We sell desk toys and puzzles to customers aged 14 and over, and our range lacks something to fiddle with that also looks good standing still. We want a set of loose triangular tiles that join edge to edge, fold against each other like hinges, and build into a three-sided pyramid.

1. The finished pyramid stands 60 to 80 mm high and is no more than 100 mm across, to suit our display box.
2. The set has at least 10 loose tiles, so that people can build other shapes too.
3. Any edge of any tile joins any edge of any other, whichever face is up. The edges line themselves up, and no tools are needed.
4. Two joined tiles fold from flat to the angle that closes a regular pyramid (70.5 degrees between faces) without letting go.
5. A straight pull of 2 to 6 N separates two tiles.
6. No tile fits inside the standard small parts cylinder, 31.7 mm in diameter.
7. Nothing small enough for that cylinder comes out of a tile under a 50 N pull, or after ten drops from 1 m onto a hard floor.
8. The tiles look like polished, coloured metal: half of them teal and half blue.
9. The set weighs no more than 60 g, which keeps the packed parcel in its postage band.
10. It survives 60 °C in a parked van or on a sunny window sill.
11. We expect to sell 100,000 sets a year. Factory cost should be no more than EUR 9 a set, before packaging.

The designer's answer:

**How many tiles, and how big**

A triangular face divides evenly into 1, 4 or 9 smaller triangles. One to a face gives too few tiles. Nine to a face, on a pyramid 100 mm across, leaves tiles of about 33 mm, only 29 mm from edge to opposite corner, and those drop into the 31.7 mm cylinder. So it is four to a face.

The pyramid stands on a desk, so its base can stay open. Three faces take 12 tiles. A fourth face would make it 16 and add a third to weight and cost.

I set the tile's edge at 42 mm to its sharp corners. With the tips rounded to 1.2 mm, its least width is 42 x 0.866 - 1.2 = 35.2 mm. An edge of 38 mm would land right on the gauge. Two tiles along each edge give a pyramid 87 mm across and 68 mm high.

**A joint with no right way up**

Clips or pins need a male and a female part. With one at each end, an edge joins its like, but no longer when one tile is turned over. Fixed magnets have the same trouble: an edge with north on the left and south on the right joins its like, then repels it when one tile is turned over. A ball magnet that turns freely in a pocket finds its own pole. Two balls to an edge hold the edges parallel, where one would let the tiles swivel.

For touching balls of 4 mm in N35 neodymium, remanence 1.17 T, the moment is 0.031 A·m², and the pull is 3μ₀m²/(2πd⁴) = 2.3 N. Two pairs give about 4.6 N a joint. Pull grows with the square of the diameter: 5 mm balls would give 7.1 N, which is too much. 3 mm balls would give 2.6 N, and magnetising them 12% short would bring that down to 2 N.

Could the balls hide behind the edge? With 0.8 mm of plastic over each, 4 mm balls sit 5.6 mm apart, and a joint falls to 4.6 x (4/5.6)⁴ = 1.2 N. Balls of 5 mm would bring it back to 2.3 N, but 72 of them weigh 35 g, and with some 34 g of shells and eyelets the set would pass 60 g. So the balls touch through windows in the edge.

That also makes the hinge. The two pairs stay pole to pole while each tile's pockets slide round their own balls. The point of contact moves about 55 degrees up from the tile's plane, so each window runs through the rim and on into both bevels.

The bevels slope at 35 degrees, just under half of 70.5. At 110 degrees of fold they lie parallel, about 0.24 mm apart, and they meet at about 113. The pyramid needs 109.5.

**Keeping the balls in**

A swallowed magnet is the worst thing this product can do, so the pocket gets the most care. It is a 4.3 mm sphere, split at the tile's mid-thickness. The window is 2.8 mm wide at the seam, about 1 mm less than the smallest ball I expect, 3.9 mm. A paired ball rests on the window's lips and stands 0.15 mm proud of the rim, so balls meet before plastic does.

A 50 N pull on a ball wedges it between two lips. Their contact normals lie about 44 degrees off the pull, so each lip carries 25 / 0.71 = 35 N. The lips are only about 0.4 mm thick at their edge and thicken behind it. An edge thicker than 0.57 mm would stop the balls from touching.

The balls sit 20.5 mm apart, just inside the quarter points. At a corner, the pockets of two edges then leave about 1 mm of mould steel between their 0.9 mm walls.

**One moulding, used 24 times**

The metal look suggests real metal, but the shells weigh about 32 g in ABS and would weigh 32 x 2.7 / 1.05 = 82 g in aluminium. So I mould them in ABS, then metallise them and add a tinted lacquer, teal or blue. A solid tile would take the set to about 75 g, so each half is cored, to a wall of 1.3 mm under the flat field and about 1.45 mm under the bevels.

At 2.4 million shells a year and EUR 9 a set, I want one shape for both halves. Each shell has three pegs and three sockets in mirrored pairs, and a weld ridge along one half of each edge with a groove along the other. Turned over, it is its own mate. The pockets open at the seam and the windows along the mould's pull, so a two-plate mould needs no slides. Pocket walls, pegs and sockets stand clear of each other, to avoid sink marks in the mirror face.

The halves are joined by ultrasonic welding. The ridge is 0.3 mm high and its groove 0.15 mm deep, so the top 0.15 mm melts, and the ridge then fills about nine tenths of the groove. The lands beside it close on each other, which sets the pocket's size. The line runs 0.65 mm in from the rim and loops behind every pocket. Pegs of 1.2 mm in 1.3 mm sockets locate without gripping. The coating jig must keep weld faces and pockets bare.

I don't want retention to rest on a weld alone, so a bought brass eyelet, nickel plated, clamps the tile's centre. Two 4.8 mm bosses meet face to face under it, so that setting it cannot dish the faces. The stock rivet is 7 mm long. A 6.2 mm grip leaves 0.8 mm to turn out, and two recesses 1.1 mm deep bring the tile to 8.4 mm thick. Both ends of the eyelet lie 0.8 mm below the faces.

**Magnetise last**

Live balls in an open shell would not lie still. Two at a corner, 7.5 mm apart, pull with about 0.18 N, some 75 times a ball's weight. So they go in unmagnetised:

1. Mould, coat and cure the shells.
2. Lay one shell in the welder's nest, inside up, and drop in six balls.
3. Turn a second shell over onto it and weld.
4. Push the eyelet through and turn out its tail.
5. Magnetise in a pulse coil, with a weak pulse first to turn each ball's grain into the field.
6. Run a test magnet along the edges; every ball must turn and stay in.

**Check against the brief**

1. Size: met, 68 mm high, between 60 and 80, and 87 mm across, against 100.
2. Tiles: met, 12 against 10.
3. Any edge, either way up: missed as it stands. The poles allow it, but friction can hold a ball with like pole facing like. With bare nickel balls, I estimate that between one join in six and two in five may start with a pair unturned, until the edges are rubbed about 2 mm along each other. So the balls have a slippery coat of PTFE, 0.02 mm thick, over their nickel. They are made to 3.96 mm beneath it and end at 4 mm, since the tightest pocket has only about 0.05 mm to spare. How little friction is enough, and how long the coat lasts where balls rub, has to be tested, and the coat and the special size add cost.
4. Fold: met, about 113 degrees against 109.5.
5. Pull: 4.6 x (3.96/4)⁶ = 4.3 N calculated, for magnets of 3.96 mm under their coat; to be tested, since it depends on how fully the balls are magnetised.
6. Cylinder: met, 35.2 mm against 31.7.
7. Retention: missed as it stands, and the first thing to put right. I estimate that the lips spread by less than 0.1 mm a side, where the smallest ball needs 0.55. If the whole 50 N prises the shells apart at one pocket, the weld may peak near 22 MPa, a large part of what an ABS weld bears. That leaves too little in hand against a swallowed magnet, so the weld must be wider round the pockets, and the two balls of an edge closer together, since twice the width would use up all the mould steel at the corners. The width has to be worked out and proved by pulling welded samples, which will also show whether the thicker walls sink the mirror face. The model that follows doesn't have this wider weld, and no set should be sold until it is in, and both it and the coat of point 3 are tested. A hard drop may dent the lips, and it isn't shown that the balls stay in through ten drops from 1 m. Tiles with the wider weld have to be dropped, and if a ball comes out, the lips must be thicker, within the 0.57 mm that lets balls touch, and the rims rounder, since the balls then stand less proud.
8. Look: met in colour and count, six teal and six blue. Wear of the lacquer is to be tested.
9. Mass: met, 32 g of shells, 18 g of balls and 2 g of eyelets make 52 g, against 60.
10. Heat: not shown yet. The magnets are rated to 80 °C; the finished tile, with its weld and lacquer, is to be tested at 60.
11. Cost: not costed, so EUR 9 isn't shown; quotes for moulding, coating, balls, rivets and assembly have to be added up before release. The single moulding, the mould without slides, and the stock rivets all serve it.

Some points stay open. With ball and moulding tolerances, a ball's clearance runs from about 0.05 to 0.5 mm, so some will feel looser than others. The rounded rims clear each other by only about 0.1 mm before lacquer, and a ball drawn back by its corner neighbour lets them touch lightly; if that wears the lacquer, the rims need a larger radius. The eyelet's tail bears on a flat ring only about 0.2 mm wide. The eyelet too is small enough to swallow, so its hold against 50 N has to be worked out, and if it falls short, a longer rivet must give a wider tail. Some inside corners of the coring are sharp, where a drop could start a crack, and must be rounded before the mould is cut. And tiles stacked face to face hold weakly: at 8.4 mm apart, each pair of balls has (4/8.4)⁴, or 5%, of its touching pull.

design.py (build123d, millimetres) builds the pieces and their assembly, and ends with product, the parts list, where each made piece names the folder of its shop programs. Its other words: bodies: what moves as one, the first standing still; joins: how the copies of a body hold; joints: a tree, each at 0 in the pose drawn; loose: taken away before the rest moves; stops: copies that meet at the end of a range; order: each copy with the way it comes from, and how far; show: about six seconds of the product at work; set: formed after fitting; yearly: how many are made in a year; spec: the ratings, loads, sizes and flows of such a product.

FILE: design.py
"""Twelve magnetic triangle tiles, standing as a hollow three-sided pyramid."""
from itertools import combinations
from math import acos, cos, degrees, radians, sin, sqrt, tan

from build123d import *


# Tile, outside
EDGE = 42  # to the sharp corners
THICK = 8.4
RIM = 2  # height of the rim, to the sharp corners
BEVEL = 35  # degrees to the field; two bevels close to a tetrahedron's 70.5
NOSE_R = 1.2  # rim, hips and tips
FIELD_R = 0.3  # blend from the field into the bevels
WINDOW_W = 2.8
WINDOW_DEEP = 2.5
WINDOW_R = 0.1
RECESS_D = 4.6
RECESS_DEEP = 1.1
RECESS_R = 0.3
DRAFT = 1

# Magnets: neodymium balls, coated so that they turn easily
BALL_D = 4  # over 0.02 mm of PTFE
BALL_PITCH = 20.5  # just inside the quarter points, which keeps the two balls of a corner apart
BALL_PROUD = 0.15  # of the rim, when it lies against its lips; the lacquered noses then clear each other all through a fold
POCKET_D = 4.3  # the largest ball turns in the smallest pocket; no looser, or it retreats toward its corner neighbour

# Shell, inside
WALL = 1.3
SEAM_W = 1.1
POCKET_WALL = 0.9  # leaves room for the mould's steel between the two pockets of a corner
BOSS_D = 4.8
HOLE_D = 2.6
HOLE_R = 0.2
PEG_AT = (4.8, 5)  # along an edge and toward it
PEG_D = 1.2  # at the seam
PEG_H = 1.5  # past the seam
PEG_LEAD = 0.2
SOCKET_D = 1.3
SOCKET_WALL = 0.9
ROOT_R = 0.25  # pegs, sockets and boss, so that the weld's shaking doesn't crack them off

# Ultrasonic weld: the energy director stands 0.15 into the floor of its mate's groove; that much melts, and fills the groove
DIRECTOR = (0.4, 0.05, 0.3)  # root, tip and height, a ridge of 60 degrees
GROOVE = (0.55, 0.45, 0.15)  # mouth, floor and depth
WELD_IN = 0.65  # from the rim, whose land hides the melt
WELD_R = 0.35  # where the weld turns, beside each lip
WELD_GAP = 0.2  # from the end of a director to the lines on which the shell mirrors

# Eyelet: tubular rivet DIN 7340 A 2.5 x 0.3 x 7
EYELET_D = 2.5  # barrel
EYELET_WALL = 0.3
EYELET_R = 0.3  # under head and tail
HEAD_D = 4  # inside the pyramid
TAIL_D = 3.5

INRADIUS = EDGE / sqrt(12)
BALL_LINE = INRADIUS + BALL_PROUD - BALL_D / 2  # from the tile's centre
POCKET_BACK = (sqrt(POCKET_D**2 - WINDOW_W**2) - sqrt(BALL_D**2 - WINDOW_W**2)) / 2  # from a ball that lies against its lips
POCKET_LINE = BALL_LINE - POCKET_BACK
BALL_PLAY = POCKET_BACK + (POCKET_D - BALL_D) / 2  # a ball without a partner sinks back so far
CEILING = THICK / 2 - WALL
GRIP = THICK - 2 * RECESS_DEEP


def along_edges(offset, *spots):
    """Places at these spots along each of the three edges, offset from the centre; y points inward."""
    return [Rot(0, 0, turn) * Pos(x, -offset) for turn in (0, 120, 240) for x in spots]


def ball_places(offset):
    return along_edges(offset, -BALL_PITCH / 2, BALL_PITCH / 2)


def make_outside():
    """Half a tile before it is cored; the seam is z = 0."""
    with BuildPart() as outside:
        with BuildSketch(Plane.XY.offset(-RIM / 2)):
            RegularPolygon(INRADIUS, 3, major_radius=False, rotation=90)
        extrude(amount=RIM)
        extrude(faces().sort_by(Axis.Z)[-1], amount=(THICK - RIM) / 2, taper=90 - BEVEL)
        fillet(edges().filter_by_position(Axis.Z, 0, CEILING), NOSE_R)
        fillet(faces().sort_by(Axis.Z)[-1].edges(), FIELD_R)
        split(bisect_by=Plane.XY)

        # Windows, narrower than the balls
        with BuildSketch():
            with Locations(ball_places(INRADIUS)):
                SlotOverall(2 * WINDOW_DEEP, WINDOW_W, rotation=90)
        extrude(amount=THICK / 2, taper=-DRAFT, mode=Mode.SUBTRACT)
        fillet([edge for edge in edges(Select.NEW) if edge.center().Z > WINDOW_R], WINDOW_R)

        # Recess and hole for the eyelet
        with BuildSketch(Plane.XY.offset(GRIP / 2)):
            Circle(RECESS_D / 2)
        extrude(amount=RECESS_DEEP, taper=-DRAFT, mode=Mode.SUBTRACT)
        fillet(faces().sort_by(Axis.Z)[-1].inner_wires()[0].edges(), RECESS_R)
        with BuildSketch():
            Circle(HOLE_D / 2)
        extrude(amount=THICK / 2, taper=-DRAFT / 2, mode=Mode.SUBTRACT)
        fillet(edges(Select.NEW).filter_by(GeomType.CIRCLE).sort_by(Axis.Z)[-1], HOLE_R)
    return outside.part


def make_pockets():
    """The six rooms in which the balls turn."""
    with BuildPart() as pockets:
        with Locations(ball_places(POCKET_LINE)):
            Sphere(POCKET_D / 2, rotation=(90, 0, 0))
    return pockets.part


def make_weld_line(root, tip, high, gap):
    """A ridge under the seam along one half of each edge: from its middle, round the back of the pocket, to the corner."""
    rim, ring = INRADIUS - WELD_IN, (POCKET_D + POCKET_WALL) / 2
    middle, reach = BALL_PITCH / 2, sqrt(ring**2 - (rim - POCKET_LINE)**2)
    with BuildPart() as ridge:
        with BuildLine():
            Line((gap, -rim), (middle - reach, -rim))
            ThreePointArc((middle - reach, -rim), (middle, ring - POCKET_LINE), (middle + reach, -rim))
            Line((middle + reach, -rim), ((INRADIUS - SEAM_W) * sqrt(3) - gap, -rim))
            fillet(vertices().sort_by(Axis.X)[1:-1], WELD_R)
        with BuildSketch(Plane.YZ.offset(gap)):
            with Locations((-rim, 0)):
                Polygon((-root / 2, 0), (-tip / 2, -high), (tip / 2, -high), (root / 2, 0), align=None)
        sweep()
    return [place * ridge.part for place in along_edges(0, 0)]


def make_shell():
    """Half a tile, as moulded. Turned over about y it is its own mate: pegs meet sockets, directors meet grooves."""
    pegs = along_edges(PEG_AT[1], PEG_AT[0])
    sockets = along_edges(PEG_AT[1], -PEG_AT[0])

    with BuildPart() as hollow:
        with BuildSketch():
            RegularPolygon(INRADIUS - SEAM_W, 3, major_radius=False, rotation=90)
        extrude(amount=CEILING, taper=90 - BEVEL)

        # Pocket walls, pegs and sockets stand free of each other, against sink in the mirror face
        with BuildSketch():
            with Locations(ball_places(POCKET_LINE)):
                Circle(POCKET_D / 2 + POCKET_WALL)
            with Locations(pegs):
                Circle(PEG_D / 2)
            with Locations(sockets):
                Circle(SOCKET_D / 2 + SOCKET_WALL)
        extrude(amount=CEILING, taper=-DRAFT, mode=Mode.SUBTRACT)

        # Boss that bears the riveting, flared under the recess
        with BuildSketch(Plane.XZ):
            Polygon((0, 0), (BOSS_D / 2, 0), (BOSS_D / 2 + (CEILING - WALL) * tan(radians(DRAFT)), CEILING - WALL),
                    (BOSS_D / 2 + WALL, CEILING), (0, CEILING), align=None)
        revolve(axis=Axis.Z, mode=Mode.SUBTRACT)
        fillet(faces().sort_by(Axis.Z)[-1].inner_wires().edges(), ROOT_R)

    with BuildPart() as shell:
        add(make_outside())
        add([hollow.part, make_pockets()], mode=Mode.SUBTRACT)

        # Sockets and pegs run clear: they only line the halves up under the welding horn
        with BuildSketch():
            with Locations(sockets):
                Circle(SOCKET_D / 2)
        extrude(amount=CEILING, taper=DRAFT, mode=Mode.SUBTRACT)
        with BuildSketch():
            with Locations(pegs):
                Circle(PEG_D / 2)
        extrude(amount=-PEG_H, taper=DRAFT)
        chamfer(edges().group_by(Axis.Z)[0], PEG_LEAD)

        add(make_weld_line(*DIRECTOR, WELD_GAP))
        add([Rot(0, 180, 0) * groove for groove in make_weld_line(*GROOVE, WELD_GAP / 2)], mode=Mode.SUBTRACT)
    return shell.part


def make_eyelet():
    """As set: its head lies in one recess, and its tail is turned out flat in the other."""
    with BuildPart() as eyelet:
        with BuildSketch(Plane.XZ):
            bore, barrel, seat, end = EYELET_D / 2 - EYELET_WALL, EYELET_D / 2, GRIP / 2, GRIP / 2 + EYELET_WALL
            Polygon((bore, -end), (HEAD_D / 2, -end), (HEAD_D / 2, -seat), (barrel, -seat),
                    (barrel, seat), (TAIL_D / 2, seat), (TAIL_D / 2, end), (bore, end), align=None)
            fillet(vertices().group_by(Axis.X)[1], EYELET_R)
            fillet(vertices().group_by(Axis.X)[0], EYELET_R + EYELET_WALL)
            fillet([v for v in vertices() if v.X >= TAIL_D / 2 and abs(v.Y) > (seat + end) / 2], EYELET_WALL / 2)
        revolve(axis=Axis.Z)
    return eyelet.part


def make_ball():
    with BuildPart() as ball:
        Sphere(BALL_D / 2)
    return ball.part


# The pyramid: three faces of four tiles, ball against ball across every joint
SLOPE = degrees(acos(1 / 3))
TILE_PITCH = 2 * BALL_LINE + BALL_D  # centre to centre across a flat joint
FACE_OUT = (2 * BALL_LINE + BALL_D / 2 + BALL_D / 2 / sin(radians(SLOPE / 2))) * tan(radians(SLOPE / 2))
FOOT = RIM / 2 - NOSE_R * tan(radians(45 - BEVEL / 2))  # where the rim's radius begins
CENTRE_Z = (TILE_PITCH / 2 + INRADIUS - NOSE_R) * sin(radians(SLOPE)) + (FOOT - FACE_OUT) * cos(radians(SLOPE)) + NOSE_R
FACES = {face: Pos(0, 0, CENTRE_Z) * Rot(0, 0, turn) * Rot(SLOPE, 0, 0) * Pos(0, 0, FACE_OUT)
         for face, turn in {"front": 0, "left": -120, "back": 120}.items()}
SPOTS = {"left": Rot(0, 0, 120) * Pos(0, TILE_PITCH), "centre": Rot(0, 0, 180),
         "right": Rot(0, 0, -120) * Pos(0, TILE_PITCH), "top": Pos(0, TILE_PITCH)}
TILES = {f"{face} {spot}": FACES[face] * SPOTS[spot] for face in FACES for spot in SPOTS}
TEAL = ["front top", "front left", "front right", "left centre", "back top", "back centre"]
BLUE = [tile for tile in TILES if tile not in TEAL]
SIDES = [Rot(0, 180, 0), Rot(0, 0, 0)]  # inner shell, outer shell

# The copies of each tile; its first two balls lie on the edge between centre and corner tile
SHELLS = {tile: [f"{colour} shell-{2 * k + 1}", f"{colour} shell-{2 * k + 2}"]
          for colour, tiles in (("Teal", TEAL), ("Blue", BLUE)) for k, tile in enumerate(tiles)}
EYELETS = {tile: f"Eyelet-{k + 1}" for k, tile in enumerate(TILES)}
BALLS = {tile: [f"Ball magnet-{6 * k + n + 1}" for n in range(6)] for k, tile in enumerate(TILES)}
SEATS = {ball: TILES[tile] * place for tile in TILES for ball, place in zip(BALLS[tile], ball_places(BALL_LINE))}
PAIRS = [(a, b) for a, b in combinations(SEATS, 2) if (SEATS[a].position - SEATS[b].position).length < BALL_D + 0.01]
SUNK = {ball: 0 if any(ball in pair for pair in PAIRS) else BALL_PLAY for ball in SEATS}

if __name__ == "__main__":
    shell, eyelet, ball = make_shell(), make_eyelet(), make_ball()
    assembly = Compound(children=[
        *[TILES[tile] * side * shell for tile in TEAL for side in SIDES],  # Teal shell
        *[TILES[tile] * side * shell for tile in BLUE for side in SIDES],  # Blue shell
        *[place * eyelet for place in TILES.values()],  # Eyelet
        *[seat * Pos(0, SUNK[name]) * ball for name, seat in SEATS.items()],  # Ball magnet
    ])


def copies(tile):
    return [*SHELLS[tile], EYELETS[tile], *BALLS[tile]]


def outward(tile):
    return Plane(TILES[tile]).z_dir


def hinge(name, on, moves, tile, swing, after):
    """Half of a magnetic hinge: a tile's pockets slide round the two balls of its edge."""
    return {"name": name, "type": "hinge", "on": on, "moves": moves, "at": SEATS[BALLS[tile][0]].position,
            "axis": Plane(FACES[tile.split()[0]]).x_dir, "range": swing, "after": after, "holds_by": "hand"}


# The balls of a folding joint stay pole to pole, as the links of a double hinge; a lone joint swings freely.
# Any tile can be folded or pulled off. Here nine stay a ring, two on top fold and the third is pulled off
FOLDING = {"front": "left", "left": "front"}  # each top tile, and the one that must open before it can fold inward
FOLD = 90 - BEVEL  # each half, until the bevels lie face to face
ROLL_ENDS = [-46, 72]  # the first half alone: inward onto the ring, outward until a rim meets a bevel
FOLD_ENDS = [-72, 58]  # the second half, with the first at FOLD: rim on bevel, and bevel on bevel
PULL = 25
bodies, hinges = {"ring": [], "back top": copies("back top")}, []
for face, other in FOLDING.items():
    centre, top, links = f"{face} centre", f"{face} top", f"{face} links"
    opened = {f"{other} roll": FOLD, f"{other} fold": FOLD}
    bodies[links] = BALLS[centre][:2] + BALLS[top][:2]
    bodies[top] = [copy for copy in copies(top) if copy not in bodies[links]]
    hinges += [hinge(f"{face} roll", "ring", links, centre, ROLL_ENDS, opened),
               hinge(f"{face} fold", links, top, top, FOLD_ENDS, {**opened, f"{face} roll": FOLD})]
body_of = {copy: body for body in bodies for copy in bodies[body]}

product = {
    "name": "Magnetic triangle tile pyramid",
    "yearly": 100000,
    "pieces": {
        "Teal shell": {"folder": "shell", "material": "ABS", "finish": "#3a9a9c chrome"},
        "Blue shell": {"folder": "shell", "material": "ABS", "finish": "#0a4cb4 chrome"},
        "Eyelet": {"bought": "tubular rivet DIN 7340 A 2.5x0.3x7, annealed brass, nickel plated",
                   "material": "brass C260", "finish": "nickel", "grams": 0.14, "set": True},
        "Ball magnet": {"bought": "ball magnet 4 mm N35, nickel plated, size over 0.02 mm PTFE coat", "material": "neodymium", "finish": "nickel", "grams": 0.25},
    },
    "bodies": bodies,  # every ball is free to turn in its pocket, though listed with a body
    "joins": [*[[*SHELLS[tile], "weld"] for tile in TILES],  # ultrasonic, along the rim and round every pocket
              *[[EYELETS[tile], shell, "stake"] for tile in TILES for shell in SHELLS[tile]],
              *[[a, b, "magnet"] for a, b in PAIRS if body_of.get(a) == body_of.get(b)]],
    "stops": [{"joint": f"{face} fold", "at": FOLD_ENDS[1], "between": [SHELLS[f"{face} top"][1], SHELLS[f"{face} centre"][1]]}
              for face in FOLDING],
    "joints": [*hinges, {"name": "pull off", "type": "slide", "on": "ring", "moves": "back top", "loose": True,
                         "at": TILES["back top"].position, "axis": [0, 0, 1], "range": [0, PULL]}],
    # The balls go in unmagnetised, and lie still in the open shell; a pulse coil magnetises them in the welded, riveted tile
    "order": [step for tile in sorted(TILES, key=lambda tile: tile.endswith("top")) for step in (
        {"group": f"{tile} tile", "steps": [
            {"put": SHELLS[tile][:1]},
            *[{"put": put, "from": outward(tile), "travel": 12} for put in (BALLS[tile], SHELLS[tile][1:])],
            {"put": [EYELETS[tile]], "from": -outward(tile), "travel": 12}]},
        {"put": [f"@{tile} tile"], "from": outward(tile), "travel": 30})],
    "spec": {"size": [87, 77, 68], "grams": 52},
    "show": [{"move": {"pull off": PULL}, "seconds": 1.2},
             *[{"move": {joint["name"]: angle for joint in hinges}, "seconds": 2} for angle in (FOLD, 0)],
             {"move": {"pull off": 0}, "seconds": 0.8}],
}
